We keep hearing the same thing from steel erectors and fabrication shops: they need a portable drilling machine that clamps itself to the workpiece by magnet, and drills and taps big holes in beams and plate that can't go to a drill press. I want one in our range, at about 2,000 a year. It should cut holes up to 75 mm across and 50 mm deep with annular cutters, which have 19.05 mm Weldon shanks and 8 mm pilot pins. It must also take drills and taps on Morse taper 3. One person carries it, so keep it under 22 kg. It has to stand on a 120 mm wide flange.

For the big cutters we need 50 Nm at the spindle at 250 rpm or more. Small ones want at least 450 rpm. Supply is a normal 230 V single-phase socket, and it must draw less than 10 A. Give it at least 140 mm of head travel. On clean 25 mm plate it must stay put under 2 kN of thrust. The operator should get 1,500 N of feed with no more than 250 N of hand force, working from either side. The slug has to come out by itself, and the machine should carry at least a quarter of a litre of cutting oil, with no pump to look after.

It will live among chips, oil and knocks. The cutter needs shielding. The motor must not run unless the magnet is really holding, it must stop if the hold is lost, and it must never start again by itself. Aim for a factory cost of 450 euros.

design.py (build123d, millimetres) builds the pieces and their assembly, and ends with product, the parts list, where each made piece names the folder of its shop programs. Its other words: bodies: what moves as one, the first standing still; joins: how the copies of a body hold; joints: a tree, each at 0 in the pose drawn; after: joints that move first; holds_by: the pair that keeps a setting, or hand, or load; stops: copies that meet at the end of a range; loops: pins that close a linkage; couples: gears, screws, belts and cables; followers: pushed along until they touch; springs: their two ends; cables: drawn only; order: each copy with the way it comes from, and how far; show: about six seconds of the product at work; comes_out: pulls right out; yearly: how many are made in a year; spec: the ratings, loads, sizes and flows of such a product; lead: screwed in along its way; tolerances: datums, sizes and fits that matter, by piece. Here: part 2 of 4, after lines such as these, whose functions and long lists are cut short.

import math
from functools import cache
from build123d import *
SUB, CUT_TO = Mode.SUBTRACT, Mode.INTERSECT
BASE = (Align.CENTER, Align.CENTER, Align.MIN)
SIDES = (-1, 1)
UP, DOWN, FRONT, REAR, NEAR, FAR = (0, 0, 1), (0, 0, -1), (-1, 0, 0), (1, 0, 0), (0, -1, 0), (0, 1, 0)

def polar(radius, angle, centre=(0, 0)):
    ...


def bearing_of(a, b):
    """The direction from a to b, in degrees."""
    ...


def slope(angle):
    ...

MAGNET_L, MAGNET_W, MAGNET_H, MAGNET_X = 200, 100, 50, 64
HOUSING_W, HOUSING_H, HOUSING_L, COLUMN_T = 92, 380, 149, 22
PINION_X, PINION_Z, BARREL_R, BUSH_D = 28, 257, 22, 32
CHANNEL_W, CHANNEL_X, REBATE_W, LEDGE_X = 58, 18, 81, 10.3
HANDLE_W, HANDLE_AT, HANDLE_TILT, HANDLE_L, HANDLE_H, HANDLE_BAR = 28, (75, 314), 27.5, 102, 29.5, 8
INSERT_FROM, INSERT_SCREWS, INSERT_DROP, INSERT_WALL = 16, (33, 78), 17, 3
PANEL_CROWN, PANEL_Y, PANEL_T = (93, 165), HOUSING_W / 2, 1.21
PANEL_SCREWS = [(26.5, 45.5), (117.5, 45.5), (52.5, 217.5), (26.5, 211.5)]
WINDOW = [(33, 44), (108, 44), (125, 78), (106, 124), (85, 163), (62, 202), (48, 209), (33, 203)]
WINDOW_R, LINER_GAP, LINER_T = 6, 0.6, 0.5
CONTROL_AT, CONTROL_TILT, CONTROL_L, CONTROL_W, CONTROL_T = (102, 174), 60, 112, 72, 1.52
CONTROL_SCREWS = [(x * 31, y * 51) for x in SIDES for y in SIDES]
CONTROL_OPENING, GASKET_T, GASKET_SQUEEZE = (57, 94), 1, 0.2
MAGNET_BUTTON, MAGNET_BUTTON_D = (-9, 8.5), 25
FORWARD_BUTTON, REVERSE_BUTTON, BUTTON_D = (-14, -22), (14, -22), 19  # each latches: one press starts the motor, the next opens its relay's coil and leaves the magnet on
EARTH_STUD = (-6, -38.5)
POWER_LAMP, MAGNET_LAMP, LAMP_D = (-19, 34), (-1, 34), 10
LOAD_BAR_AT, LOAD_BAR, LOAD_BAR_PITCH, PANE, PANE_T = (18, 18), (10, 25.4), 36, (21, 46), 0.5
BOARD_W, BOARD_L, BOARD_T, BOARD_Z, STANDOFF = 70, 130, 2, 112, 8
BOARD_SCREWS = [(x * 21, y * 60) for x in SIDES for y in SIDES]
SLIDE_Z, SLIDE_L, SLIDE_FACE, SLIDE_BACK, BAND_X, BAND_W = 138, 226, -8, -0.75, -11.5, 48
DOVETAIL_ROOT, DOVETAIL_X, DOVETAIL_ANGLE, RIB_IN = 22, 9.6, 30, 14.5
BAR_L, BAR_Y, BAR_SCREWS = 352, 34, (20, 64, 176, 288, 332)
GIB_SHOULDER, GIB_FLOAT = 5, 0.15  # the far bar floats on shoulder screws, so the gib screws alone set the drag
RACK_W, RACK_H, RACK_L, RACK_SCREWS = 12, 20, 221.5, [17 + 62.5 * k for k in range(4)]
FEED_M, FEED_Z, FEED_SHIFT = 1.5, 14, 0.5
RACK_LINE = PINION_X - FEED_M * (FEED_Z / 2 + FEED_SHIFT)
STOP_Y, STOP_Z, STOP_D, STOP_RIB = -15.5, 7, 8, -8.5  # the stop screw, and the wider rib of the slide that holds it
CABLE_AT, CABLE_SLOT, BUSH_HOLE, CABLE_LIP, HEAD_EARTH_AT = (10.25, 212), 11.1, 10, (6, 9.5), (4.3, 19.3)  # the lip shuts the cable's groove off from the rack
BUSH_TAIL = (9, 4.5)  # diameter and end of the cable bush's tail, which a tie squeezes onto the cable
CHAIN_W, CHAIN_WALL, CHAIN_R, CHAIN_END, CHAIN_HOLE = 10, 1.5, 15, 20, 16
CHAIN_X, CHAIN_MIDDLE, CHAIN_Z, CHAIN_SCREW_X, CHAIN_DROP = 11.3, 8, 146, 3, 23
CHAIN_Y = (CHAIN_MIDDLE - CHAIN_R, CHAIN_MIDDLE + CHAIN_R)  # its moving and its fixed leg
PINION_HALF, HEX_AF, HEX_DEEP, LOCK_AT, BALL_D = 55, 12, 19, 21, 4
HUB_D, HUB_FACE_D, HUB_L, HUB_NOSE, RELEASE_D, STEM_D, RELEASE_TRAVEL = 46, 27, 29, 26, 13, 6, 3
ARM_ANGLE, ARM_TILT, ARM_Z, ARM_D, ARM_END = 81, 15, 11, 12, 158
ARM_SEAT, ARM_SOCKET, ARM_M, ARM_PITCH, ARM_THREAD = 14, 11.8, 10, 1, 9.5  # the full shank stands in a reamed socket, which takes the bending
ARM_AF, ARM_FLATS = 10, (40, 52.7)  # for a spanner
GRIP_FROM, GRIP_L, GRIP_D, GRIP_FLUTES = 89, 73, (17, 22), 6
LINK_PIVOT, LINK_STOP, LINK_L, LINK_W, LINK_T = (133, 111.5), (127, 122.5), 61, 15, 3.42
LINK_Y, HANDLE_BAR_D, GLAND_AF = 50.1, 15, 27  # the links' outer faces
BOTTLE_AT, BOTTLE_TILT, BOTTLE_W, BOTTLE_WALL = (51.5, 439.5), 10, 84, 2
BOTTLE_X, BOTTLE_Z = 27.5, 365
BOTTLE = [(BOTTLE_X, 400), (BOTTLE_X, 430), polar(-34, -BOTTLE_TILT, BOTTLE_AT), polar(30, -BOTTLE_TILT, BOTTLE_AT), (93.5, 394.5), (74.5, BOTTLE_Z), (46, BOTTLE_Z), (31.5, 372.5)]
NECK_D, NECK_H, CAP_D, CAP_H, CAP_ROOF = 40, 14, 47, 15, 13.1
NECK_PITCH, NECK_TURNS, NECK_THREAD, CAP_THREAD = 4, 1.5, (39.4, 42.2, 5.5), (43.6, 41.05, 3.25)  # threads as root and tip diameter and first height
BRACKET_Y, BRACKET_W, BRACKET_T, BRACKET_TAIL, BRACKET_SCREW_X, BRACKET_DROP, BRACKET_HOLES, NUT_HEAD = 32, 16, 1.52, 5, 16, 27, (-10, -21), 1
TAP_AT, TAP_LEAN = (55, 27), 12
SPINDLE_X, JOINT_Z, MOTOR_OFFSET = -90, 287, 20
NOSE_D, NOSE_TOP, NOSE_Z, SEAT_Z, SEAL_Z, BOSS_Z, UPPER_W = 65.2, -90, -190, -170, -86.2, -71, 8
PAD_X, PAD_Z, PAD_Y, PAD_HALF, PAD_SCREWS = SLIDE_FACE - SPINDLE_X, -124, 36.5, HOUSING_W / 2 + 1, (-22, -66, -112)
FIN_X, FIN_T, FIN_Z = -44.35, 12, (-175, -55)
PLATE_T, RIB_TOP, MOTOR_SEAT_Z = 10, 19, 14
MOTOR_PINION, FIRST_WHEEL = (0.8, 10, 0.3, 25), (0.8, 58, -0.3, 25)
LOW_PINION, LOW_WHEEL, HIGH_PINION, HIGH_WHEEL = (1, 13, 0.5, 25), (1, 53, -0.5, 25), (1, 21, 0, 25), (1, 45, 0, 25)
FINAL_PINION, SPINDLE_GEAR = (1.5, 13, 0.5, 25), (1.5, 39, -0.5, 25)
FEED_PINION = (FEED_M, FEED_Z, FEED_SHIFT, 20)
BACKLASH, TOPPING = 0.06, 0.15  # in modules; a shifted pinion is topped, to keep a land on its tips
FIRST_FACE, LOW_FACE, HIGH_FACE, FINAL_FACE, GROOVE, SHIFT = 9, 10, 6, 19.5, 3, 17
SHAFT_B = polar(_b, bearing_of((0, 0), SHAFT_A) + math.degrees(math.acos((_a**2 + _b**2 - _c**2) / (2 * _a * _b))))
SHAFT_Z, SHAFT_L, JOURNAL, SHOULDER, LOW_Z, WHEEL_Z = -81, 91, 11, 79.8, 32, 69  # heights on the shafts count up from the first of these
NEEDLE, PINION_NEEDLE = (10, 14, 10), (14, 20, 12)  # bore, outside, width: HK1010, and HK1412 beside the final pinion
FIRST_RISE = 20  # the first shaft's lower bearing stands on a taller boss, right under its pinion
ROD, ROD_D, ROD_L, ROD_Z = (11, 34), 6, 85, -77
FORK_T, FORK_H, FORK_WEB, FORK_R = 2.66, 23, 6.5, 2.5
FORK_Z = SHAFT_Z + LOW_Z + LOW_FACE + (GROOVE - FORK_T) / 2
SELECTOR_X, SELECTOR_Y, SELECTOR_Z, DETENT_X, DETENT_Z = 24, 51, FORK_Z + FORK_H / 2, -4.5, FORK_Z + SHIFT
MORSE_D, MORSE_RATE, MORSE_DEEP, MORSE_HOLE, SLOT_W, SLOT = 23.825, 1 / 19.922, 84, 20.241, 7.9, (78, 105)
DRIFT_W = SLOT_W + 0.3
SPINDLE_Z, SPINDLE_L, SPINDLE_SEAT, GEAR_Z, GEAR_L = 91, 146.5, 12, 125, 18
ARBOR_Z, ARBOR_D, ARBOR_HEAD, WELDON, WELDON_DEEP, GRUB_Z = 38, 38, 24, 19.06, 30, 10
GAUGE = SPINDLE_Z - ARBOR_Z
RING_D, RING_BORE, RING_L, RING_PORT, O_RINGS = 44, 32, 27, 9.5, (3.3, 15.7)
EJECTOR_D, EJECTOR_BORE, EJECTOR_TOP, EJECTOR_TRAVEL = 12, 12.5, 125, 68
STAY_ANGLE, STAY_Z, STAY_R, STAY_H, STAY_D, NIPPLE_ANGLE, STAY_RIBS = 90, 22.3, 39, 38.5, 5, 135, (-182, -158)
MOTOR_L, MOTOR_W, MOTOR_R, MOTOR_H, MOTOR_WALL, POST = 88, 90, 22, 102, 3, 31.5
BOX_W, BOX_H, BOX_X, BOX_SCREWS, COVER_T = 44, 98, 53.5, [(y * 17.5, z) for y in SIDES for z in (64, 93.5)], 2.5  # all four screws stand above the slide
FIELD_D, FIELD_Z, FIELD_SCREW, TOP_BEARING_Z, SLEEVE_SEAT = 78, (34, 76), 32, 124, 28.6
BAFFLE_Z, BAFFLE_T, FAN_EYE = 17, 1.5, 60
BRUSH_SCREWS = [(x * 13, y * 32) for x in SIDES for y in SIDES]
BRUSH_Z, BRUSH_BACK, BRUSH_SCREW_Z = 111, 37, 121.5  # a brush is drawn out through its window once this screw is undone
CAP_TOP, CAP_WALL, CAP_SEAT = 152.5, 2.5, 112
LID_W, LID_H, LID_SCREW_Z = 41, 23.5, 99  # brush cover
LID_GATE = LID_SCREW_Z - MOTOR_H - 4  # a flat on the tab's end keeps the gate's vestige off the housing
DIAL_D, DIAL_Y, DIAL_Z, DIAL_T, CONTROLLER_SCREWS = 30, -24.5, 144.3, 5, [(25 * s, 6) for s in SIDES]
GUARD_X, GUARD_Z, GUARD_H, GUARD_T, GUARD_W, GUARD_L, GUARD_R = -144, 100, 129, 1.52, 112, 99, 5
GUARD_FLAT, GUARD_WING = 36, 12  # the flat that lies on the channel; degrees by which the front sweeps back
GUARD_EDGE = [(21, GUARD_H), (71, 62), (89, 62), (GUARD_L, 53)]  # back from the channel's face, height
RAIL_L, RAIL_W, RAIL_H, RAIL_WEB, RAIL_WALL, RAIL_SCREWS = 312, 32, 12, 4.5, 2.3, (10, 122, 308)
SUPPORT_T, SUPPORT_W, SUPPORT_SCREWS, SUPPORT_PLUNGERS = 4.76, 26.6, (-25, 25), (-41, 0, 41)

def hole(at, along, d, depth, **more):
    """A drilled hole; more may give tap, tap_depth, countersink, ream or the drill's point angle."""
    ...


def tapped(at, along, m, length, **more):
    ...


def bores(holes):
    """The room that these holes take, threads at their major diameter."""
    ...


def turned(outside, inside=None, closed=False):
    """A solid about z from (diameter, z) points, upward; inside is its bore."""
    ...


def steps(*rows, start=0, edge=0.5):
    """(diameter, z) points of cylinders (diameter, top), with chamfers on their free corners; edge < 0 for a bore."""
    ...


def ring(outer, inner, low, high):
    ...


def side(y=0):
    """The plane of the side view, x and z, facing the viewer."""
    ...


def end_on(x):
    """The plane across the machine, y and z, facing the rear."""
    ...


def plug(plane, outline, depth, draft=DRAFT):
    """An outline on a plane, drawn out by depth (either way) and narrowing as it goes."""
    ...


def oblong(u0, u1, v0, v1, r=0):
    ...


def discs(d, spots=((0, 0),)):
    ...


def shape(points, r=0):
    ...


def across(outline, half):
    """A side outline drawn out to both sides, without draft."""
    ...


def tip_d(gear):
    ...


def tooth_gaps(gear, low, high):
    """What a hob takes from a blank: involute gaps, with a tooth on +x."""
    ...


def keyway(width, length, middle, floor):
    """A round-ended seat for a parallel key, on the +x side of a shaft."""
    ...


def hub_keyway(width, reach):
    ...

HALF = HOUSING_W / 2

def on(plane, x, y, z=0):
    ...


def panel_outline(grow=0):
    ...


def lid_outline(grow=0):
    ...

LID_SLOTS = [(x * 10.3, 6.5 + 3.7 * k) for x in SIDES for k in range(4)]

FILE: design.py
def make_brush_cover():
    with BuildPart() as cover:
        add(plug(Plane.XY, lid_outline(), -2))
        for x, y in LID_SLOTS:
            add(plug(Plane.XY, oblong(x - 5.2, x + 5.2, y - 0.75, y + 0.75), -2), mode=SUB)
        add([plug(Plane.XY, discs(3.2, [(0, LID_SCREW_Z - MOTOR_H)]), -2, 0), plug(Plane.XY.offset(-2), oblong(-5, 5, LID_GATE - 2, LID_GATE), 2)], mode=SUB)
    return cover.part


COVER_CABLE = (CABLE_AT[0], SLIDE_Z + CABLE_AT[1] - JOINT_Z - RIB_TOP)

def make_wiring_cover():
    with BuildPart() as cover:
        add(plug(Plane.XY, oblong(0.25 - BOX_W / 2, BOX_W / 2 - 0.25, 0.25, BOX_H - 0.25, 2), COVER_T))
        for s in SIDES:  # lips locate it in the box
            add(plug(Plane.XY, oblong(s * (BOX_W / 2 - 4.3), s * (BOX_W / 2 - 2.8), 6, BOX_SCREWS[0][1] - 6), -2))
        add([plug(Plane.XY, discs(3.2, BOX_SCREWS), COVER_T, 0), plug(Plane.XY, discs(BUSH_HOLE, [COVER_CABLE]), COVER_T, 0)], mode=SUB)
    return cover.part


# ---------------------------------------------------------------- panels, handles and bottle
def make_side_panel():
    with BuildPart() as panel:
        with BuildSketch():
            add(panel_outline())
            add(discs(4.5, PANEL_SCREWS), mode=SUB)
        extrude(amount=PANEL_T)
    return panel.part


def make_panel_liner():
    """Insulation between the wiring and the side panel, which has no earth wire."""
    with BuildPart() as liner:
        with BuildSketch():
            add(shape(WINDOW, WINDOW_R))
            offset(amount=-LINER_GAP)
        extrude(amount=LINER_T)
    return liner.part


LOAD_BAR_SCREWS = [(LOAD_BAR_AT[0], LOAD_BAR_AT[1] + s * LOAD_BAR_PITCH / 2) for s in SIDES]


def make_control_plate():
    with BuildPart() as plate:
        with BuildSketch():
            RectangleRounded(CONTROL_W, CONTROL_L, 3)
            for d, spots in ((4.5, [*CONTROL_SCREWS, EARTH_STUD]), (3.4, LOAD_BAR_SCREWS), (MAGNET_BUTTON_D + 0.2, [MAGNET_BUTTON]), (BUTTON_D + 0.2, [FORWARD_BUTTON, REVERSE_BUTTON]),
                             (LAMP_D + 0.2, [POWER_LAMP, MAGNET_LAMP])):
                add(discs(d, spots), mode=SUB)
            with Locations(LOAD_BAR_AT):
                RectangleRounded(LOAD_BAR[0] + 1, LOAD_BAR[1] + 1, 0.8, mode=SUB)
        extrude(amount=CONTROL_T)
    return plate.part


def make_control_gasket():
    with BuildPart() as gasket:
        with BuildSketch():
            RectangleRounded(CONTROL_W, CONTROL_L, 3)
            RectangleRounded(*CONTROL_OPENING, 3, mode=SUB)
            add(discs(4.5, CONTROL_SCREWS), mode=SUB)
        extrude(amount=GASKET_T)
    return gasket.part


def make_load_bar_window():
    with BuildPart() as pane:
        with BuildSketch():
            RectangleRounded(*PANE, 3)
            add(discs(3.4, [(0, s * LOAD_BAR_PITCH / 2) for s in SIDES]), mode=SUB)
        extrude(amount=PANE_T)
    return pane.part


def make_control_board():
    with BuildPart() as board:
        with BuildSketch():
            Rectangle(BOARD_W, BOARD_L)
            add(discs(3.2, BOARD_SCREWS), mode=SUB)
        extrude(amount=BOARD_T)
    return board.part


INSERT_HOLES = [hole((u, s * HANDLE_W / 2, -INSERT_DROP), (0, -s, 0), 4.3, 6, countersink=9.4) for u in INSERT_SCREWS for s in SIDES]


def insert_room(wall):
    """The insert's outer shape, so far inside its skin."""
    with BuildPart() as trough:
        add(plug(Plane.XY.offset(-HANDLE_BAR - 0.2), oblong(INSERT_FROM - 9, HANDLE_L + 1 - wall, wall - HANDLE_W / 2, HANDLE_W / 2 - wall), wall + HANDLE_BAR - HANDLE_H))
        fillet(trough.edges().filter_by(lambda e: e.center().X > INSERT_FROM and e.center().Z < -HANDLE_BAR - 1), 8 - wall)
    return trough.part


@cache
def insert_moulding():
    top, half = Plane.XY.offset(-HANDLE_BAR - 0.2), HANDLE_W / 2
    with BuildPart() as insert:
        add(insert_room(0))
        add(insert_room(INSERT_WALL), mode=SUB)
        for s in SIDES:  # a raised border
            add(plug(top, oblong(INSERT_FROM - 9, HANDLE_L - 7, s * (half - 1), s * (half + 0.5)), -3.5))
            add(plug(top, oblong(INSERT_FROM - 9, INSERT_FROM + 4.5, s * (half - 1.5), s * (half + 0.5)), -13))
        add(across(shape([(0, 0), (INSERT_FROM + 7, 0), (INSERT_FROM + 5, -HANDLE_BAR), (INSERT_FROM + 0.3, -HANDLE_BAR - 4.5), (INSERT_FROM + 0.3, -40), (0, -40)]), 20), mode=SUB)
        add(across(discs(5, [(INSERT_FROM + 9 * k, -HANDLE_H - 1.9) for k in range(1, 9)]), 20), mode=SUB)  # finger grooves
    return insert.part


def make_handle_insert():
    with BuildPart() as insert:
        add(insert_moulding())
        add(bores(INSERT_HOLES), mode=SUB)
    return insert.part


def make_handle_link():
    with BuildPart() as link:
        with BuildSketch():
            SlotCenterPoint((LINK_L / 2, 0), (0, 0), LINK_W)
            add([discs(8.2), discs(6.5, [(LINK_L, 0)])], mode=SUB)
        extrude(amount=LINK_T)
    return link.part


HANDLE_BAR_L = 2 * (LINK_Y - LINK_T)
HANDLE_BAR_HOLES = [tapped((0, 0, 0), UP, 6, 11), tapped((0, 0, HANDLE_BAR_L), DOWN, 6, 11)]


def make_handle_bar():
    with BuildPart() as bar:
        add(turned(steps((HANDLE_BAR_D, HANDLE_BAR_L))))
        add(bores(HANDLE_BAR_HOLES), mode=SUB)
    return bar.part


HUNG = Pos(BOTTLE_AT[0], 0, BOTTLE_AT[1]) * Rot(0, BOTTLE_TILT, 0)  # the bottle on the machine
BOTTLE_NUTS = [(BOTTLE_X, s * BRACKET_Y, MAGNET_H + HOUSING_H + z) for s in SIDES for z in BRACKET_HOLES]
OUTLET = (*TAP_AT, BOTTLE_Z)

def round_thread(root, tip, start):
    """The ridge on the bottle's neck or in its cap, with flanks of 30 degrees."""
    crest, foot = 0.45, 0.45 + abs(tip - root) / 2 * slope(30)
    with BuildPart() as ridge:
        with BuildLine() as path:
            Helix(NECK_PITCH, NECK_TURNS * NECK_PITCH, root / 2, center=(0, 0, start))
        with BuildSketch(side()) as section:
            Polygon((root / 2, start - foot), (tip / 2, start - crest), (tip / 2, start + crest), (root / 2, start + foot), align=None)
            fillet(section.vertices().sort_by_distance((tip / 2, start))[:2], 0.75)
        sweep(path=path.line, is_frenet=True)
    return ridge.part

def bottle_body(inset=0):
    with BuildSketch() as outline:
        add(shape(BOTTLE, 5.5))
        if inset:
            offset(amount=-inset)
    with BuildPart() as body:
        add(HUNG.inverse() * across(outline.sketch, BOTTLE_W / 2 - inset))
        fillet([e for f in body.faces().filter_by(Axis.Y) for e in f.edges()], 4 - inset)
        neck = [(NECK_D + 6 + inset, -1 - inset), (NECK_D, 2 - 0.4 * inset), (NECK_D, NECK_H + inset)]
        add(turned([(d - 2 * inset, z) for d, z in neck]))
        if not inset:
            add(round_thread(*NECK_THREAD))
    return body.part


BOTTLE_HOLES = [hole((HUNG.inverse() * Pos(p)).position, Vector(way).rotate(Axis.Y, -BOTTLE_TILT), d, 6) for p, way, d in [(OUTLET, UP, 12), *[(p, REAR, 6) for p in BOTTLE_NUTS]]]


def make_bottle():
    with BuildPart() as bottle:
        add(bottle_body())
        add([bottle_body(BOTTLE_WALL), *bores(BOTTLE_HOLES)], mode=SUB)
    return bottle.part


def make_bottle_cap():
    with BuildPart() as cap:
        add(turned([(CAP_D, 0), (CAP_D - 0.6, CAP_H - 1), (CAP_D - 2.6, CAP_H)], [(NECK_D + 3.1, 0), (NECK_D + 2.5, CAP_ROOF), (1.5, CAP_ROOF), (1.5, CAP_H)]))  # its roof seals on the neck's rim, and has a vent
        add(round_thread(*CAP_THREAD))
        with PolarLocations(CAP_D / 2 + 0.6, 24):  # flutes
            add(plug(Plane.XY.offset(CAP_H), discs(3.2), 2 - CAP_H), mode=SUB)
    return cap.part


# angle brackets, from their M4 screw: reach, drop, edges, and the size and places of the holes in the flange
BOTTLE_BRACKET = (BOTTLE_X - NUT_HEAD - BRACKET_SCREW_X, BRACKET_DROP, (-BRACKET_W / 2, BRACKET_W / 2), 4.5, [(0, z) for z in BRACKET_HOLES])
CHAIN_BRACKET = (CHAIN_X - CHAIN_SCREW_X, CHAIN_DROP, (CHAIN_Y[0] - CHAIN_W / 2, 5), 3.4, [(CHAIN_Y[0], CHAIN_HOLE - CHAIN_DROP)])


def angle_bracket(reach, drop, edges, d, spots):
    t = BRACKET_T
    with BuildPart() as bracket:
        with BuildSketch(side(edges[1])) as section:
            add(shape([(-BRACKET_TAIL, 0), (reach - t, 0), (reach - t, -drop), (reach, -drop), (reach, t), (-BRACKET_TAIL, t)]))
            fillet(section.vertices().sort_by_distance((reach - t, 0))[0], t)
            fillet(section.vertices().sort_by_distance((reach, t))[0], 2 * t)
        extrude(amount=edges[1] - edges[0], dir=NEAR)
        add([plug(Plane.XY, discs(4.5), t, 0), plug(end_on(reach), discs(d, spots), -t, 0)], mode=SUB)
    return bracket.part


def make_bottle_bracket():
    return angle_bracket(*BOTTLE_BRACKET)


def make_chain_bracket():
    return angle_bracket(*CHAIN_BRACKET)


# ---------------------------------------------------------------- slide and feed
def dovetail(x):
    return DOVETAIL_ROOT + (x - SLIDE_BACK) * slope(DOVETAIL_ANGLE)


RACK_PITCH, RACK_X = math.pi * FEED_M, RACK_LINE + FEED_M - RACK_H
RACK_Z = (MAGNET_H + PINION_Z - SLIDE_Z - math.radians(ARM_ANGLE - 180) * FEED_M * FEED_Z / 2 - RACK_PITCH / 2) % -RACK_PITCH  # in mesh with the pinion
_half = [(BAND_X, BAND_W / 2), (SLIDE_FACE, BAND_W / 2), (SLIDE_FACE, HALF), (SLIDE_BACK, HALF), (SLIDE_BACK, DOVETAIL_ROOT), (DOVETAIL_X - 0.6, dovetail(DOVETAIL_X - 0.6)),
         (DOVETAIL_X, dovetail(DOVETAIL_X) - 1)]
_groove = [(DOVETAIL_X, CABLE_LIP[1]), CABLE_LIP, (CABLE_LIP[0], RIB_IN), (RACK_X - 1, RIB_IN), (RACK_X - 1, RACK_W / 2), (RACK_X, RACK_W / 2),
           (RACK_X, -RACK_W / 2), (RACK_X - 1, -RACK_W / 2), (RACK_X - 1, STOP_RIB), (DOVETAIL_X, STOP_RIB)]
SLIDE_SECTION = _half + _groove + [(x, -y) for x, y in _half[::-1]]
SLIDE_PAD = [(s * PAD_Y, JOINT_Z + z - SLIDE_Z) for s in SIDES for z in PAD_SCREWS]
SLIDE_HOLES = [
    *[h for z in RACK_SCREWS for h in (hole((BAND_X, 0, RACK_Z + z), REAR, 6.6, 14), hole((BAND_X, 0, RACK_Z + z), REAR, 11, 6.25, angle=180))],
    *[hole((SLIDE_BACK, *p), FRONT, 6.6, 11, countersink=13.8) for p in SLIDE_PAD],
    tapped((BAND_X, STOP_Y, STOP_Z), REAR, STOP_D, 24),
    tapped((*HEAD_EARTH_AT, 0), UP, 4, 8),
]


def make_slide():
    with BuildPart() as slide:
        extrude(shape(SLIDE_SECTION), amount=SLIDE_L, dir=UP)
        with BuildSketch(end_on(BAND_X)):  # the motor lifts off with its cable
            SlotCenterPoint((CABLE_AT[0], SLIDE_L), CABLE_AT, CABLE_SLOT)
        extrude(amount=RACK_X - BAND_X, mode=SUB)
        add(bores(SLIDE_HOLES), mode=SUB)
    return slide.part


BAR_FACE = SLIDE_BACK + 0.03
BAR_SECTION = [(BAR_FACE, dovetail(BAR_FACE) + 0.6), (BAR_FACE + 0.6, dovetail(BAR_FACE + 0.6) + 0.03), (LEDGE_X, dovetail(LEDGE_X) + 0.03), (LEDGE_X, REBATE_W / 2), (BAR_FACE, REBATE_W / 2)]
BAR_SEAT = LEDGE_X - GIB_SHOULDER + GIB_FLOAT  # under the screws' heads
BAR_HOLES = [h for z in BAR_SCREWS for h in (hole((BAR_FACE, BAR_Y, z), REAR, 6.5, 14), hole((BAR_FACE, BAR_Y, z), REAR, 10.5, BAR_SEAT - BAR_FACE, angle=180))]  # with play for setting the gib


def make_guide_bar():
    with BuildPart() as bar:
        extrude(shape(BAR_SECTION), amount=BAR_L, dir=UP)
        add(bores(BAR_HOLES), mode=SUB)
    return bar.part


RACK_HOLES = [tapped((FEED_M - RACK_H, 0, z), REAR, 6, 10.5) for z in RACK_SCREWS] + [tapped((CHAIN_SCREW_X - RACK_LINE, 0, 0), UP, 4, 8)]


def make_rack():
    """Its pitch line is x = 0."""
    gap = lambda x: RACK_PITCH / 4 + BACKLASH * FEED_M / 2 + x * slope(FEED_PINION[3])
    with BuildPart() as rack:
        extrude(oblong(FEED_M - RACK_H, FEED_M, -RACK_W / 2, RACK_W / 2), amount=RACK_L)
        with Locations(*[(0, 0, (k + 0.5) * RACK_PITCH) for k in range(round(RACK_L / RACK_PITCH))]):
            add(across(shape([(x, s * gap(x)) for x, s in ((-1.25 * FEED_M, -1), (2, -1), (2, 1), (-1.25 * FEED_M, 1))]), RACK_W), mode=SUB)
        add(bores(RACK_HOLES), mode=SUB)
    return rack.part


PINION_CLIP, PINION_FACE, PINION_NECK, PINION_D, PINION_BORE = 50.8, 6.5, 28, 24.96, HEX_AF + 0.2
PINION_OUTSIDE = steps((PINION_D, -PINION_NECK), (18.5, -PINION_FACE), (tip_d(FEED_PINION), PINION_FACE), (18.5, PINION_NECK), (PINION_D, PINION_HALF), start=-PINION_HALF)
CLIP_GROOVE, BALL_GROOVE = (23.9, PINION_CLIP, PINION_CLIP + 1.3), (14.4, PINION_HALF - HEX_DEEP - 5, PINION_HALF - HEX_DEEP)  # diameter, from, to


def make_pinion_shaft():
    with BuildPart() as shaft:
        add(turned(PINION_OUTSIDE, [(PINION_BORE, s * PINION_HALF) for s in SIDES]))
        add(tooth_gaps(FEED_PINION, -PINION_FACE, PINION_FACE), mode=SUB)
        for s in SIDES:  # circlip groove; hexagon socket and the groove for the hub's ball
            add([ring(30, CLIP_GROOVE[0], *(s * z for z in CLIP_GROOVE[1:])), ring(BALL_GROOVE[0], 0, *(s * z for z in BALL_GROOVE[1:]))], mode=SUB)
            with BuildSketch(Plane.XY.offset(s * PINION_HALF)):
                RegularPolygon(HEX_AF / 2, 6, major_radius=False)
            extrude(amount=-s * (HEX_DEEP + 1), mode=SUB)
    return shaft.part


ARMS = [Pos(0, 0, ARM_Z) * Rot(0, 0, 120 * k) * Rot(0, 90 - ARM_TILT, 0) for k in range(3)]  # along each arm, from the hub's axis
HUB_OUTSIDE = [(10.8, -HUB_NOSE), (11.8, 0.5 - HUB_NOSE), (11.8, 1 - HEX_DEEP), (14, 2.1 - HEX_DEEP), (14, 0), (HUB_D - 2, 0), (HUB_D, 1), (HUB_D, 6), (HUB_FACE_D + 2, HUB_L - 1), (HUB_FACE_D, HUB_L)]
RELEASE_Z, RELEASE_SEAT, HUB_AF = HUB_L - 1.5, 19, HEX_AF - 0.1
HUB_INSIDE = [(STEM_D + 0.2, -HUB_NOSE), (STEM_D + 0.2, RELEASE_SEAT), (10, RELEASE_SEAT), (10, RELEASE_Z - RELEASE_TRAVEL), (RELEASE_D + 0.5, RELEASE_Z - RELEASE_TRAVEL), (RELEASE_D + 0.5, HUB_L)]
HUB_HOLES = [hole((0, 5.9, -LOCK_AT), NEAR, BALL_D - 0.2, 5), hole((0, -5.9, -LOCK_AT), FAR, BALL_D + 0.1, 12.85)]  # the larger drill stops short and leaves a lip that keeps the ball in
for arm in map(Plane, ARMS):
    HUB_HOLES += [hole(on(arm, 0, 0, ARM_SEAT + 11), -arm.z_dir, ARM_SOCKET, 11 + ARM_SOCKET / 2 / slope(59), ream=ARM_D + 0.02), tapped(on(arm, 0, 0, ARM_SEAT), -arm.z_dir, ARM_M, ARM_THREAD + 6.5, pitch=ARM_PITCH)]


def make_capstan_hub():
    with BuildPart() as hub:
        add(turned(HUB_OUTSIDE, HUB_INSIDE))
        with BuildSketch():
            Circle(10)
            RegularPolygon(HUB_AF / 2, 6, major_radius=False, mode=SUB)
        extrude(amount=-HEX_DEEP, mode=SUB)
        add(bores(HUB_HOLES), mode=SUB)
    return hub.part


_notch = RELEASE_TRAVEL - LOCK_AT
RELEASE_OUTSIDE = [(STEM_D - 0.6, -HUB_NOSE), (STEM_D, 0.3 - HUB_NOSE), (STEM_D, RELEASE_Z), (RELEASE_D, RELEASE_Z), (RELEASE_D, RELEASE_Z + 4), (RELEASE_D - 2, RELEASE_Z + 5)]
RELEASE_NOTCH = (_notch, 1.1, 2, 30)  # place, depth, radius, ramp: the ball drops in here when the button is pressed, and the greased ramp lifts it out again
RELEASE_HOLE = tapped((0, 0, -HUB_NOSE), UP, 3, 4.3)


def make_release_button():
    with BuildPart() as button:
        add(turned(RELEASE_OUTSIDE))
        z, deep, r, ramp = RELEASE_NOTCH
        with BuildSketch(side()):
            SlotCenterPoint((STEM_D / 2 + r, z - deep / slope(ramp)), (STEM_D / 2 + r - deep, z), 2 * r)
        revolve(axis=Axis.Z, mode=SUB)
        add(bores([RELEASE_HOLE]), mode=SUB)
    return button.part


ARM_CONE = ARM_SEAT - (ARM_SOCKET - ARM_M) / 2 / slope(59)  # the shoulder seats in the drill's cone
ARM_RELIEF, ARM_TIP = (ARM_CONE - 1.3, 0.7, 1.5), ARM_SEAT - ARM_THREAD  # the round thread relief's place, depth and radius
ARM_OUTSIDE = [(ARM_M - 1.4, ARM_TIP), (ARM_M, ARM_TIP + 0.7), (ARM_M, ARM_CONE), (ARM_SOCKET - 0.1, ARM_SEAT - 0.03), (ARM_D, ARM_SEAT + 0.8), (ARM_D, ARM_END - 1.5), (ARM_D - 1.5, ARM_END)]


def make_capstan_arm():
    with BuildPart() as arm:
        add(turned(ARM_OUTSIDE))
        z, deep, r = ARM_RELIEF
        with Locations((0, 0, z)):
            Torus(ARM_M / 2 - deep + r, r, mode=SUB)
        add([plug(end_on(-ARM_D), oblong(s * ARM_AF / 2, s * ARM_D, *ARM_FLATS), 2 * ARM_D, 0) for s in SIDES], mode=SUB)
    return arm.part


GRIP_WIDEST = GRIP_L - 9


def make_grip():
    with BuildPart() as grip:
        add(turned([(GRIP_D[0], 0), (GRIP_D[1], GRIP_WIDEST), (GRIP_D[1] - 0.6, GRIP_L)]))
        fillet(grip.faces().sort_by(Axis.Z)[-1].edges(), 4)
        fillet(grip.faces().sort_by(Axis.Z)[0].edges(), 1)
        with PolarLocations(0, GRIP_FLUTES, start_angle=30):
            add(Pos(GRIP_D[1] / 2 + 2.2, 0, GRIP_WIDEST) * Rot(0, -12, 0) * ring(4, 0, -2, 12), mode=SUB)
        add(Pos(0, 0, -GRIP_FROM) * make_capstan_arm(), mode=SUB)  # moulded over the arm
    return grip.part


# ---------------------------------------------------------------- gears and spindle
JOURNAL_D, PINION_JOURNAL_D, SECOND_FOOT = NEEDLE[0] - 0.01, PINION_NEEDLE[0] - 0.01, NEEDLE[2] - PINION_NEEDLE[2]
SLIDING_BORE, GROOVE_D = 17, 28
WHEEL_SEAT, SLIDING_SEAT, LOW_TEETH, HIGH_TEETH, FINAL_TEETH = 12.02, SLIDING_BORE - 0.05, (FIRST_RISE + JOURNAL, LOW_Z + LOW_FACE), (WHEEL_Z - HIGH_FACE - 1, WHEEL_Z), (JOURNAL, JOURNAL + FINAL_FACE + 0.5)
FIRST_SHAFT = steps((JOURNAL_D, LOW_TEETH[0]), (tip_d(LOW_PINION), LOW_TEETH[1]), (11.4, HIGH_TEETH[0]), (tip_d(HIGH_PINION), WHEEL_Z), (WHEEL_SEAT, SHOULDER), (JOURNAL_D, SHAFT_L), start=FIRST_RISE, edge=0.3)
SECOND_SHAFT = steps((PINION_JOURNAL_D, JOURNAL), (tip_d(FINAL_PINION), FINAL_TEETH[1]), (SLIDING_SEAT, SHOULDER), (JOURNAL_D, SHAFT_L), start=SECOND_FOOT, edge=0.3)
FIRST_KEY, SLIDING_KEY, SPINDLE_KEY = (4, 8, WHEEL_Z + 5.4, 3.5), (5, 36, LOW_Z + 18, 6.6), (8, 16, GEAR_Z + GEAR_L / 2, 8.5)  # width, length, middle, floor


def make_first_shaft():
    with BuildPart() as shaft:
        add(turned(FIRST_SHAFT))
        add([tooth_gaps(LOW_PINION, *LOW_TEETH), tooth_gaps(HIGH_PINION, *HIGH_TEETH), keyway(*FIRST_KEY)], mode=SUB)
    return shaft.part


def make_second_shaft():
    with BuildPart() as shaft:
        add(turned(SECOND_SHAFT))
        add([tooth_gaps(FINAL_PINION, *FINAL_TEETH), keyway(*SLIDING_KEY)], mode=SUB)
    return shaft.part


HUB_BORE = 26
HUB_SEAT = HUB_BORE + 0.04  # the low wheel is shrunk onto the high wheel's hub
HIGH_RIM, FINAL_RIM = (LOW_FACE + GROOVE, LOW_FACE + GROOVE + HIGH_FACE), (1.5, 1.5 + FINAL_FACE)
# wheels: gear, outside, bore and any recess (diameter, top), teeth from and to, keyway's width and reach
WHEELS = {
    "first": (FIRST_WHEEL, steps((tip_d(FIRST_WHEEL), FIRST_FACE), (20, SHOULDER - WHEEL_Z), edge=0.3), [(12, SHOULDER - WHEEL_Z)], (0, FIRST_FACE), (4, 7.8)),
    "low": (LOW_WHEEL, steps((tip_d(LOW_WHEEL), LOW_FACE)), [(HUB_BORE, LOW_FACE)], (0, LOW_FACE), None),
    "high": (HIGH_WHEEL, steps((HUB_SEAT, LOW_FACE), (GROOVE_D, HIGH_RIM[0]), (tip_d(HIGH_WHEEL), HIGH_RIM[1])), [(SLIDING_BORE, HIGH_RIM[1])], HIGH_RIM, (SLIDING_KEY[0] + 0.2, 9.8)),
    "spindle": (SPINDLE_GEAR, steps((31.5, FINAL_RIM[0]), (tip_d(SPINDLE_GEAR), FINAL_RIM[1])), [(25, GEAR_L), (38, FINAL_RIM[1])], FINAL_RIM, (8, 15.8)),
}


def wheel(gear, outside, bore, teeth, key):
    with BuildPart() as part:
        add(turned(outside, steps(*bore, edge=-0.5)))
        add(tooth_gaps(gear, *teeth), mode=SUB)
        if key:
            add(hub_keyway(*key), mode=SUB)
    return part.part


def make_first_wheel():
    return wheel(*WHEELS["first"])


def make_low_wheel():
    return wheel(*WHEELS["low"])


def make_high_wheel():
    return wheel(*WHEELS["high"])


def make_spindle_gear():
    return wheel(*WHEELS["spindle"])


FORK_AT = (SHAFT_B[0] - ROD[0], SHAFT_B[1] - ROD[1])
FORK_EDGE = 1.5 * ROD_D  # from the rod's axis to the fork's edges
FORK_LEG, FORK_TAB, FORK_TIP = (-FORK_EDGE, 19), (-19, -11.7, -4, FORK_H), -FORK_EDGE
FORK_HOLES = [
    hole((0, 0, FORK_H), DOWN, ROD_D - 0.1, FORK_H + 3, ream=ROD_D + 0.1),
    tapped((SELECTOR_X - ROD[0], FORK_WEB + FORK_T, FORK_H / 2), NEAR, 4, 4.5),
    *[hole((DETENT_X - ROD[0], FORK_WEB + FORK_T, DETENT_Z - FORK_Z - z), NEAR, 2.4, 4.5) for z in (0, SHIFT)],
]


def fork_blade():
    """The leg that lies in the sliding gear's groove, from its bend on."""
    way = bearing_of(FORK_AT, (0, 0))
    with BuildSketch() as blade:
        add([discs(GROOVE_D + 11, [FORK_AT]), shape([(FORK_LEG[0], FORK_WEB - FORK_R), (FORK_LEG[0], -5), polar(19, way + 45, FORK_AT), polar(19, way - 35, FORK_AT), (FORK_LEG[1], -1), (FORK_LEG[1], FORK_WEB - FORK_R)])])
        add([discs(GROOVE_D + 0.6, [FORK_AT]), Pos(*FORK_AT) * Rot(0, 0, way) * oblong(-30, 2, -30, 30)], mode=SUB)
    return blade.sketch


def make_shift_fork():
    with BuildPart() as fork:
        with BuildSketch(end_on(FORK_LEG[0])):
            add(oblong(-20, FORK_WEB + FORK_T, 0, FORK_H, FORK_R + FORK_T))
            add([oblong(-30, FORK_WEB, FORK_T, FORK_H - FORK_T, FORK_R), oblong(-30, FORK_TIP, -1, 30), oblong(-30, FORK_WEB - FORK_R, -1, FORK_H / 2)], mode=SUB)
        extrude(amount=FORK_LEG[1] - FORK_LEG[0])
        extrude(fork_blade(), amount=FORK_T, dir=UP)
        for outline in (oblong(*FORK_TAB), oblong(FORK_TAB[1], FORK_LEG[0], FORK_R + FORK_T, FORK_H - FORK_R - FORK_T)):
            add(plug(side(FORK_WEB + FORK_T), outline, FORK_T, 0))
        add(bores(FORK_HOLES), mode=SUB)
    return fork.part


SELECTOR_STEM = SELECTOR_Y + 0.2 - ROD[1] - FORK_WEB - FORK_T


def make_selector():
    with BuildPart() as selector:
        add(plug(Plane.XY, oblong(-8, 8, -23, 23, 5), 3))  # it covers its slot in both gears
        add(plug(Plane.XY, discs(7.2), -SELECTOR_STEM))
        for y in (-16, -8, 8, 16):  # thumb ribs
            add(plug(Plane.XY.offset(3), oblong(-6, 6, y - 1.2, y + 1.2, 1), 7 - abs(y) / 4, 3))
        add(ring(4.2, 0, -SELECTOR_STEM, 3), mode=SUB)
    return selector.part

def morse(depth):
    return MORSE_D + 0.02 - MORSE_RATE * depth  # driven home

SPINDLE_ROWS = [(38, SPINDLE_SEAT), (30.01, SPINDLE_SEAT + 17), (28, GEAR_Z - UPPER_W), (25.01, SPINDLE_L)]  # nose, bearing, seal, bearing and gear
SPINDLE_OUTSIDE = steps(*SPINDLE_ROWS)
SPINDLE_GROOVES = [(28.6, SPINDLE_SEAT + 13, 1.6), (23.9, GEAR_Z + GEAR_L, 1.3)]  # diameter, from, width
TAPER = [(MORSE_D, 0), (MORSE_HOLE, (MORSE_D - MORSE_HOLE) / MORSE_RATE)]


def make_spindle():
    with BuildPart() as spindle:
        add(turned(SPINDLE_OUTSIDE, [*TAPER, (MORSE_HOLE, MORSE_DEEP), (0, MORSE_DEEP + MORSE_HOLE / 2 / slope(59)), (0, SPINDLE_L)]))
        add([ring(40, d, z, z + w) for d, z, w in SPINDLE_GROOVES], mode=SUB)
        add([across(oblong(-DRIFT_W / 2, DRIFT_W / 2, *SLOT, DRIFT_W / 2 - 0.01), 20), keyway(*SPINDLE_KEY)], mode=SUB)
    return spindle.part


TANG, RING_SEAT = (GAUGE + 74, GAUGE + 94), RING_BORE - 0.1
ARBOR_OUTSIDE = [(ARBOR_D - 3, 0), (ARBOR_D, 1.5), (ARBOR_D, ARBOR_HEAD), (RING_SEAT, ARBOR_HEAD), (RING_SEAT, GAUGE - 5), (RING_BORE - 2, GAUGE - 3),
                 (morse(-3), GAUGE - 3), (morse(74), TANG[0]), (18.4, TANG[0] + 1.5), (18.4, TANG[1] - 2), (14.4, TANG[1])]
ARBOR_INSIDE = [(WELDON + 1, 0), (WELDON, 0.5), (WELDON, WELDON_DEEP), (EJECTOR_BORE, WELDON_DEEP), (EJECTOR_BORE, EJECTOR_TOP), (0, EJECTOR_TOP), (0, TANG[1])]
SEAT_CLIP, RING_Z = 24, ARBOR_HEAD + 0.2
SEAT_GROOVE, TANG_ROOT = (20, SEAT_CLIP, SEAT_CLIP + 1.1), TANG[0] + 2
PORT_GROOVE = (RING_BORE - 3, RING_Z + RING_PORT - 2.5, RING_Z + RING_PORT + 2.5)  # leads the coolant round to the cross hole
GRUBS = [(0, -1, 0), (-1, 0, 0)]
ARBOR_HOLES = [*[tapped(Vector(way) * ARBOR_D / 2 + (0, 0, GRUB_Z), -Vector(way), 10, 14) for way in GRUBS], hole((RING_BORE / 2, 0, RING_Z + RING_PORT), FRONT, 3, 13)]


def make_arbor():
    with BuildPart() as arbor:
        add(turned(ARBOR_OUTSIDE, ARBOR_INSIDE))
        add([ring(SEAT_GROOVE[0], 0, *SEAT_GROOVE[1:]), ring(ARBOR_D, *PORT_GROOVE)], mode=SUB)
        add([across(oblong(s * SLOT_W / 2, s * 20, TANG_ROOT, TANG[1] + 1), 15) for s in SIDES], mode=SUB)
        add(bores(ARBOR_HOLES), mode=SUB)
    return arbor.part


RING_OUTSIDE, RING_INSIDE = steps((RING_D, RING_L)), steps((RING_BORE, RING_L), edge=-0.5)
RING_GROOVES = [(35.3, z - 1.35, 2.7) for z in O_RINGS] + [(34.5, RING_PORT - 2.8, 5.6)]
RING_HOLES = [tapped((*polar(RING_D / 2, a), z), (*polar(-1, a), 0), 5, 8) for a, z in ((STAY_ANGLE, STAY_Z), (NIPPLE_ANGLE, RING_PORT))]  # only the nipple's lies between the seals


def make_coolant_ring():
    with BuildPart() as coolant:
        add(turned(RING_OUTSIDE, RING_INSIDE))
        add([ring(d, 0, z, z + w) for d, z, w in RING_GROOVES] + bores(RING_HOLES), mode=SUB)
    return coolant.part


STAY_FROM, STAY_BEND, STAY_THREAD = 17, 8, 9


def make_ring_stay():
    with BuildPart() as stay:
        with BuildLine(side()) as path:
            FilletPolyline((STAY_FROM, 0), (STAY_R, 0), (STAY_R, STAY_H), radius=STAY_BEND)
        with BuildSketch(end_on(STAY_FROM)):
            Circle(STAY_D / 2)
        sweep(path=path.line)
    return stay.part


EJECTOR_L, SEAT_L = EJECTOR_TOP - WELDON_DEEP - EJECTOR_TRAVEL, WELDON_DEEP - SEAT_CLIP - 1.1
EJECTOR_OUTSIDE = steps((EJECTOR_D, 4), (8.5, EJECTOR_L), edge=0.4)


def make_ejector():
    return turned(EJECTOR_OUTSIDE)


SEAT_OUTSIDE, SEAT_BORE = steps((WELDON + 0.08, SEAT_L), edge=0.4), 10  # oil passes round a pilot of 8


def make_ejector_seat():
    return turned(SEAT_OUTSIDE, [(SEAT_BORE, 0), (SEAT_BORE, SEAT_L)])


EJECTOR_SPRING, RELEASE_SPRING = (12, 0.9, EJECTOR_TOP - WELDON_DEEP - 4), (9.2, 0.7, RELEASE_Z - RELEASE_SEAT)  # outside, wire, fitted length


def coil_spring(outer, wire, fitted):
    return ring(outer, outer - 2 * wire, 0, fitted)


def make_ejector_spring():
    return coil_spring(*EJECTOR_SPRING)


def make_release_spring():
    return coil_spring(*RELEASE_SPRING)


# ---------------------------------------------------------------- guard
GUARD_CORNER = ((GUARD_W / 2 - GUARD_T - GUARD_FLAT / 2) * slope(GUARD_WING), GUARD_W / 2 - GUARD_T)


def make_guard():
    with BuildSketch() as plan:
        inside = [(0, GUARD_FLAT / 2), GUARD_CORNER, (2 * GUARD_L, GUARD_CORNER[1])]
        add(shape(inside + [(x, -y) for x, y in inside[::-1]], GUARD_R))
        inner = plan.sketch
        offset(amount=GUARD_T)
        add(inner, mode=SUB)
    with BuildSketch() as flank:
        add(shape([(-5, 0), (-5, GUARD_H), *GUARD_EDGE, (GUARD_L, 0)]))
        fillet(flank.vertices().filter_by(lambda v: v.X > 0), 7)
    with BuildPart() as guard:
        extrude(plan.sketch, amount=GUARD_H, dir=UP)
        add(across(flank.sketch, GUARD_W), mode=CUT_TO)
        add(plug(end_on(0), discs(4.5, [(0, z) for z in RAIL_SCREWS[:2]]), -GUARD_T, 0), mode=SUB)
    return guard.part


_half = [(0, RAIL_W / 2), (RAIL_H, RAIL_W / 2), (RAIL_H, FIN_T / 2 + 1.5), (RAIL_H - RAIL_WALL, FIN_T / 2 + 1.5), (RAIL_H - RAIL_WALL, RAIL_W / 2 - RAIL_WALL), (RAIL_WEB, RAIL_W / 2 - RAIL_WALL)]
RAIL_SECTION = _half + [(x, -y) for x, y in _half[::-1]]
RAIL_HOLES = [tapped((0, 0, z), REAR, 4, 6.5) for z in RAIL_SCREWS]


def make_guard_channel():
    with BuildPart() as rail:
        extrude(shape(RAIL_SECTION), amount=RAIL_L, dir=UP)
        add(bores(RAIL_HOLES), mode=SUB)
    return rail.part


SUPPORT_L = FIN_Z[1] - FIN_Z[0]
SUPPORT_HOLES = [*[hole((0, y, SUPPORT_T), DOWN, 5.5, 8, countersink=11.5) for y in SUPPORT_SCREWS], *[tapped((0, y, SUPPORT_T), DOWN, 5, 7) for y in SUPPORT_PLUNGERS]]


def make_guard_support():
    with BuildPart() as support:
        extrude(oblong(-SUPPORT_W / 2, SUPPORT_W / 2, -SUPPORT_L / 2, SUPPORT_L / 2, 2), amount=SUPPORT_T)
        add(bores(SUPPORT_HOLES), mode=SUB)
    return support.part


# ---------------------------------------------------------------- bought parts
def hexagon(af, low, high):
    with BuildPart() as prism:
        with BuildSketch(Plane.XY.offset(low)):
            RegularPolygon(af / 2, 6, major_radius=False)
        extrude(amount=high - low)
    return prism.part


def screw(kind, d, length):
    """The head bears on z = 0, the shank points down."""
    shank = [(d - 0.8, -length), (d, 0.4 - length)]
    button = {3: 5.7, 4: 7.6, 5: 9.5, 6: 10.5}.get(d, 0)
    head, key = {
        "ISO4762": ([(d, 0), (cap := {3: 5.5, 5: 8.5, 6: 10, 8: 13}.get(d, 0), 0), (cap, 0.9 * d), (cap - 0.2 * d, d)], 0.8),
        "ISO7380": ([(d, 0), (button, 0), (button, 0.1 * d), (0.8 * button, 0.36 * d), (0.8 * d, 0.55 * d)], 0.62),
        "PAN": ([(d, 0), (1.9 * d, 0), (1.9 * d, 0.33 * d), (1.14 * d, 0.74 * d)], 0.6),
        "ISO10642": ([(d, -0.62 * d), (2.24 * d, 0)], 0.62),
        "ISO4026": ([(d, 0)], 0.5),
        "TAPPING": ([(d, 0), (1.9 * d, 0), (1.9 * d, 0.48 * d), (1.27 * d, 0.83 * d)], 0.6),
    }[kind]
    with BuildPart() as part:
        add(turned(shank + head))
        add(hexagon(key * d, head[-1][1] - 0.4 * d, head[-1][1]), mode=SUB)
    return part.part


def shoulder_screw(m, d, shoulder, head_d, head_h):
    """The shoulder bears on z = 0; the thread is 6 long."""
    top = shoulder + head_h
    with BuildPart() as part:
        add(turned([(m, -6), (m, 0), (d - 0.02, 0), (d - 0.02, shoulder), (head_d, shoulder), (head_d, top - 0.5), (head_d - 1, top)]))
        add(hexagon(d / 2, top - 2.5, top), mode=SUB)
    return part.part


def nut(af, d, low, high):
    with BuildPart() as part:
        add(hexagon(af, low, high))
        add(ring(d, 0, low, high), mode=SUB)
    return part.part


def circlip(groove, wide, thick):
    """wide is negative for a ring in a bore."""
    r = groove / 2
    with BuildPart() as clip:
        with BuildSketch():
            add([discs(groove + 1.6 * wide, [(0, 0.2 * wide)]), discs(groove + 2.8 * wide) & oblong(-6, 6, -2 * r, 0)] if wide > 0 else discs(groove))
            add(discs(groove) if wide > 0 else discs(groove + 1.6 * wide, [(0, 0.2 * wide)]), mode=SUB)
            add(oblong(-2, 2, -2 * r, 0), mode=SUB)
        extrude(amount=thick)
    return clip.part


def ball_bearing(bore, middle, outside, width):
    """Inner and outer ring."""
    return turned([(middle, 0), (middle, width)], steps((bore, width), edge=-0.3)), turned(steps((outside, width), edge=0.3), [(middle + 0.4, 0), (middle + 0.4, width)])


def needle_bearing(bore, outside, width):
    return turned(steps((outside, width), edge=0.4), [(bore + 0.02, 0), (bore + 0.02, width)])


def o_ring():
    with BuildPart() as part:
        Torus(RING_BORE / 2 + 0.82, 1)
    return part.part


def ball(d):
    with BuildPart() as part:
        Sphere(d / 2)
    return part.part


def motor_field():
    with BuildPart() as field:
        add(ring(FIELD_D, 48, *FIELD_Z))
        add(ring(70, 51, FIELD_Z[0] - 14, FIELD_Z[1] + 14))  # the ends of the two coils
        add([plug(Plane.XY.offset(z), oblong(-45, 45, -9, 9), h, 0) for z, h in ((FIELD_Z[0], -15), (FIELD_Z[1], 15))], mode=SUB)
        add(plug(Plane.XY, discs(4.4, [(s * FIELD_SCREW, 0) for s in SIDES]), 90, 0), mode=SUB)
    return field.part


def motor_armature():
    low, seat = SHAFT_Z + WHEEL_Z - RIB_TOP, MOTOR_SEAT_Z + 8 - RIB_TOP
    with BuildPart() as armature:
        add(turned(steps((tip_d(MOTOR_PINION), low + 13), (12.01, seat), (16, 16), (19, 22), (41, FIELD_Z[0]), (47, FIELD_Z[1]), (41, 92), (24, 103), (30, 119), (12, TOP_BEARING_Z), (9.006, TOP_BEARING_Z + 10), start=low, edge=0.3)))
        add(tooth_gaps(MOTOR_PINION, low, low + 13), mode=SUB)
    return armature.part


def motor_fan():
    with BuildPart() as fan:
        add([ring(22, 15.96, 6, 16), ring(72, FAN_EYE, 14.5, 16), ring(50, 22, 6, 7.5)])
        with PolarLocations(23.25, 12):
            add(plug(Plane.XY.offset(6), oblong(-12.5, 12.25, -0.8, 0.8), 9, 0))
    return fan.part


def carbon_brush():
    with BuildPart() as brush:
        add(plug(side(13), oblong(-3.25, 3.25, BRUSH_Z - 6.75, BRUSH_Z + 6.75), -18, 0))
        add(plug(side(BRUSH_BACK), discs(6, [(0, BRUSH_Z)]), 7, 0))  # its spring
        add(plug(side(BRUSH_BACK), oblong(-4.5, 4.5, MOTOR_H + 1, BRUSH_SCREW_Z + 3.5, 2), -0.8, 0))  # its end tag
        add([ring(30, 0, 100, 120), plug(side(BRUSH_BACK), discs(3.2, [(0, BRUSH_SCREW_Z)]), -1, 0)], mode=SUB)
    return brush.part


def brush_holder():
    with BuildPart() as holder:
        back = side(BRUSH_BACK)
        add([plug(back, oblong(-8, 8, MOTOR_H, 119.5), 20, 0), plug(back, oblong(-4.5, 4.5, 119, BRUSH_SCREW_Z + 3.5), 8, 0), plug(Plane.XY.offset(MOTOR_H), oblong(-17, 17, 27.5, 36.5), 2, 0)])
        add([plug(back, oblong(-3.3, 3.3, BRUSH_Z - 6.8, BRUSH_Z + 6.8), 20, 0), plug(back, discs(3, [(0, BRUSH_SCREW_Z)]), 7, 0), plug(Plane.XY.offset(MOTOR_H), discs(3.2, BRUSH_SCREWS), 2, 0)], mode=SUB)
    return holder.part


CONTROLLER_Z = CAP_TOP - CAP_WALL - 11.5


def speed_controller():
    floor = Plane.XY.offset(CONTROLLER_Z)
    with BuildPart() as unit:
        add([plug(floor, oblong(-20, 20, -8, 22, 3), 11, 0), plug(floor, oblong(-29, 29, 2, 10, 3), 2.5, 0), plug(floor, oblong(-8, 8, -31, 0, 3), DIAL_Z - CONTROLLER_Z - 0.1, 0)])
        add(plug(floor, discs(5, [(0, DIAL_Y)]), 11, 0))
        add(plug(floor, discs(3.2, CONTROLLER_SCREWS), 3, 0), mode=SUB)
    return unit.part


def speed_dial():
    with BuildPart() as dial:
        add(ring(DIAL_D, 5.1, 0, DIAL_T))
        with PolarLocations(DIAL_D / 2, 30):
            Cylinder(0.7, DIAL_T, align=BASE, mode=SUB)
    return dial.part


def push_switch(d):
    return turned([(d - 2, -33), (d - 2, -16), (d, -16), (d, 0), (d + 3, 0), (d + 3, 1.2), (d + 1.4, 2)], [(0, -33), (0, -3.1), (d - 4.3, -3.1), (d - 4.3, 2)])


def push_button(d):
    return turned(steps((d - 4.5, 2.3), start=-0.6, edge=0.25))


def load_bar():
    with BuildPart() as module:
        add([plug(Plane.XY.offset(-8.6), oblong(-7, 7, -22, 22, 1), 1.6, 0), plug(Plane.XY.offset(-7), oblong(-LOAD_BAR[0] / 2, LOAD_BAR[0] / 2, -LOAD_BAR[1] / 2, LOAD_BAR[1] / 2), 7 + CONTROL_T, 0)])
        with Locations(*[(0, s * LOAD_BAR_PITCH / 2) for s in SIDES]):
            add(ring(6, 3, -7, 0))
        with Locations((0, 0, CONTROL_T)), GridLocations(0, 2.54, 1, 10):
            Box(5, 1.7, 0.4, mode=SUB)
    return module.part


def standoff():
    with BuildPart() as part:
        add([nut(5.5, 3, 1, STANDOFF), hexagon(5.5, 0, 1), ring(3, 0, -5, 0)])
    return part.part


def spiral_gland():
    with BuildPart() as gland:
        coils = [(d - 0.4 * k, 46 + 7 * k + z) for k in range(7) for d, z in ((14, 0), (14, 2.5), (19, 3.2), (19, 6.3))]
        add([turned([(20, -12), (20, 22), (21, 22), (21, 42), (19, 45), *coils]), hexagon(GLAND_AF, 0, 22)])
        add(ring(10, 0, -12, 100), mode=SUB)
    return gland.part


def inner_gland():
    with BuildPart() as gland:
        add([turned([(12, -7), (12, 0), (15, 0), (15, 1), (12.4, 1), (12.4, 13), (14.4, 13), (14.4, 17), (9.4, 21)]), hexagon(15, 1, 5), hexagon(15, 6, 13.5)])
        add(ring(7, 0, -7, 21), mode=SUB)
    return gland.part


def chain_end():
    """An end link of the cable chain; its tab bears on x = 0."""
    with BuildPart() as link:
        add([plug(Plane.XY, oblong(0, wide, -CHAIN_W / 2, CHAIN_W / 2), long, 0) for wide, long in ((CHAIN_W, 12), (CHAIN_WALL, CHAIN_END))])
        add([plug(Plane.XY, oblong(CHAIN_WALL, CHAIN_W - CHAIN_WALL, CHAIN_WALL - CHAIN_W / 2, CHAIN_W / 2 - CHAIN_WALL), 12, 0), plug(end_on(0), discs(3.2, [(0, CHAIN_HOLE)]), CHAIN_WALL, 0)], mode=SUB)
    return link.part


def cable_tie():
    with BuildPart() as tie:
        d = BUSH_TAIL[0] - 0.3
        add([ring(d + 2, d, 0, 2.5), plug(Plane.XY, oblong(d / 2 + 0.3, d / 2 + 4.2, -2.3, 2.3), 4.5, 0)])
    return tie.part


P_CLIP_NYLON_D = 6  # diameter of the cable or bundle that it holds
P_CLIP_NYLON_W = 10  # width of the band
P_CLIP_NYLON_T = 1.2  # thickness of the band
P_CLIP_NYLON_BEND = 1  # inner radius of the upper leg's bend
P_CLIP_NYLON_HOLE = 4.4  # screw hole
P_CLIP_NYLON_HX = 11.0  # from the cable's axis to the screw
P_CLIP_NYLON_END = 16.0  # from the cable's axis to the legs' end


def make_p_clip_nylon_band():
    r, b = P_CLIP_NYLON_D / 2 + P_CLIP_NYLON_T / 2, P_CLIP_NYLON_BEND + P_CLIP_NYLON_T / 2  # to the middle of the band: the loop, the upper leg's bend
    zl, zu = r + P_CLIP_NYLON_T / 2, 1.5 * P_CLIP_NYLON_T + 0.2
    fall = math.asin((zl - zu - b) / (r + b))
    xb = (r + b) * math.cos(fall)
    deg = math.degrees(fall)
    with BuildPart() as band:
        with BuildLine(Plane.XZ) as path:
            Line((P_CLIP_NYLON_END, P_CLIP_NYLON_T / 2), (0, P_CLIP_NYLON_T / 2))
            CenterArc((0, zl), r, -90, -270 - deg)
            CenterArc((xb, zu + b), b, 180 - deg, 90 + deg)
            Line((xb, zu), (P_CLIP_NYLON_END, zu))
        with BuildSketch(Plane(origin=(P_CLIP_NYLON_END, 0, P_CLIP_NYLON_T / 2), x_dir=(0, 1, 0), z_dir=(-1, 0, 0))):
            Rectangle(P_CLIP_NYLON_W, P_CLIP_NYLON_T)
        sweep(path=path.line)
        with Locations((P_CLIP_NYLON_HX, 0)):
            Cylinder(P_CLIP_NYLON_HOLE / 2, 10, mode=Mode.SUBTRACT)
        fillet(band.edges().filter_by(Axis.Z).group_by(Axis.X)[-1], 0.4 * P_CLIP_NYLON_W)  # the legs' rounded ends
    return band.part
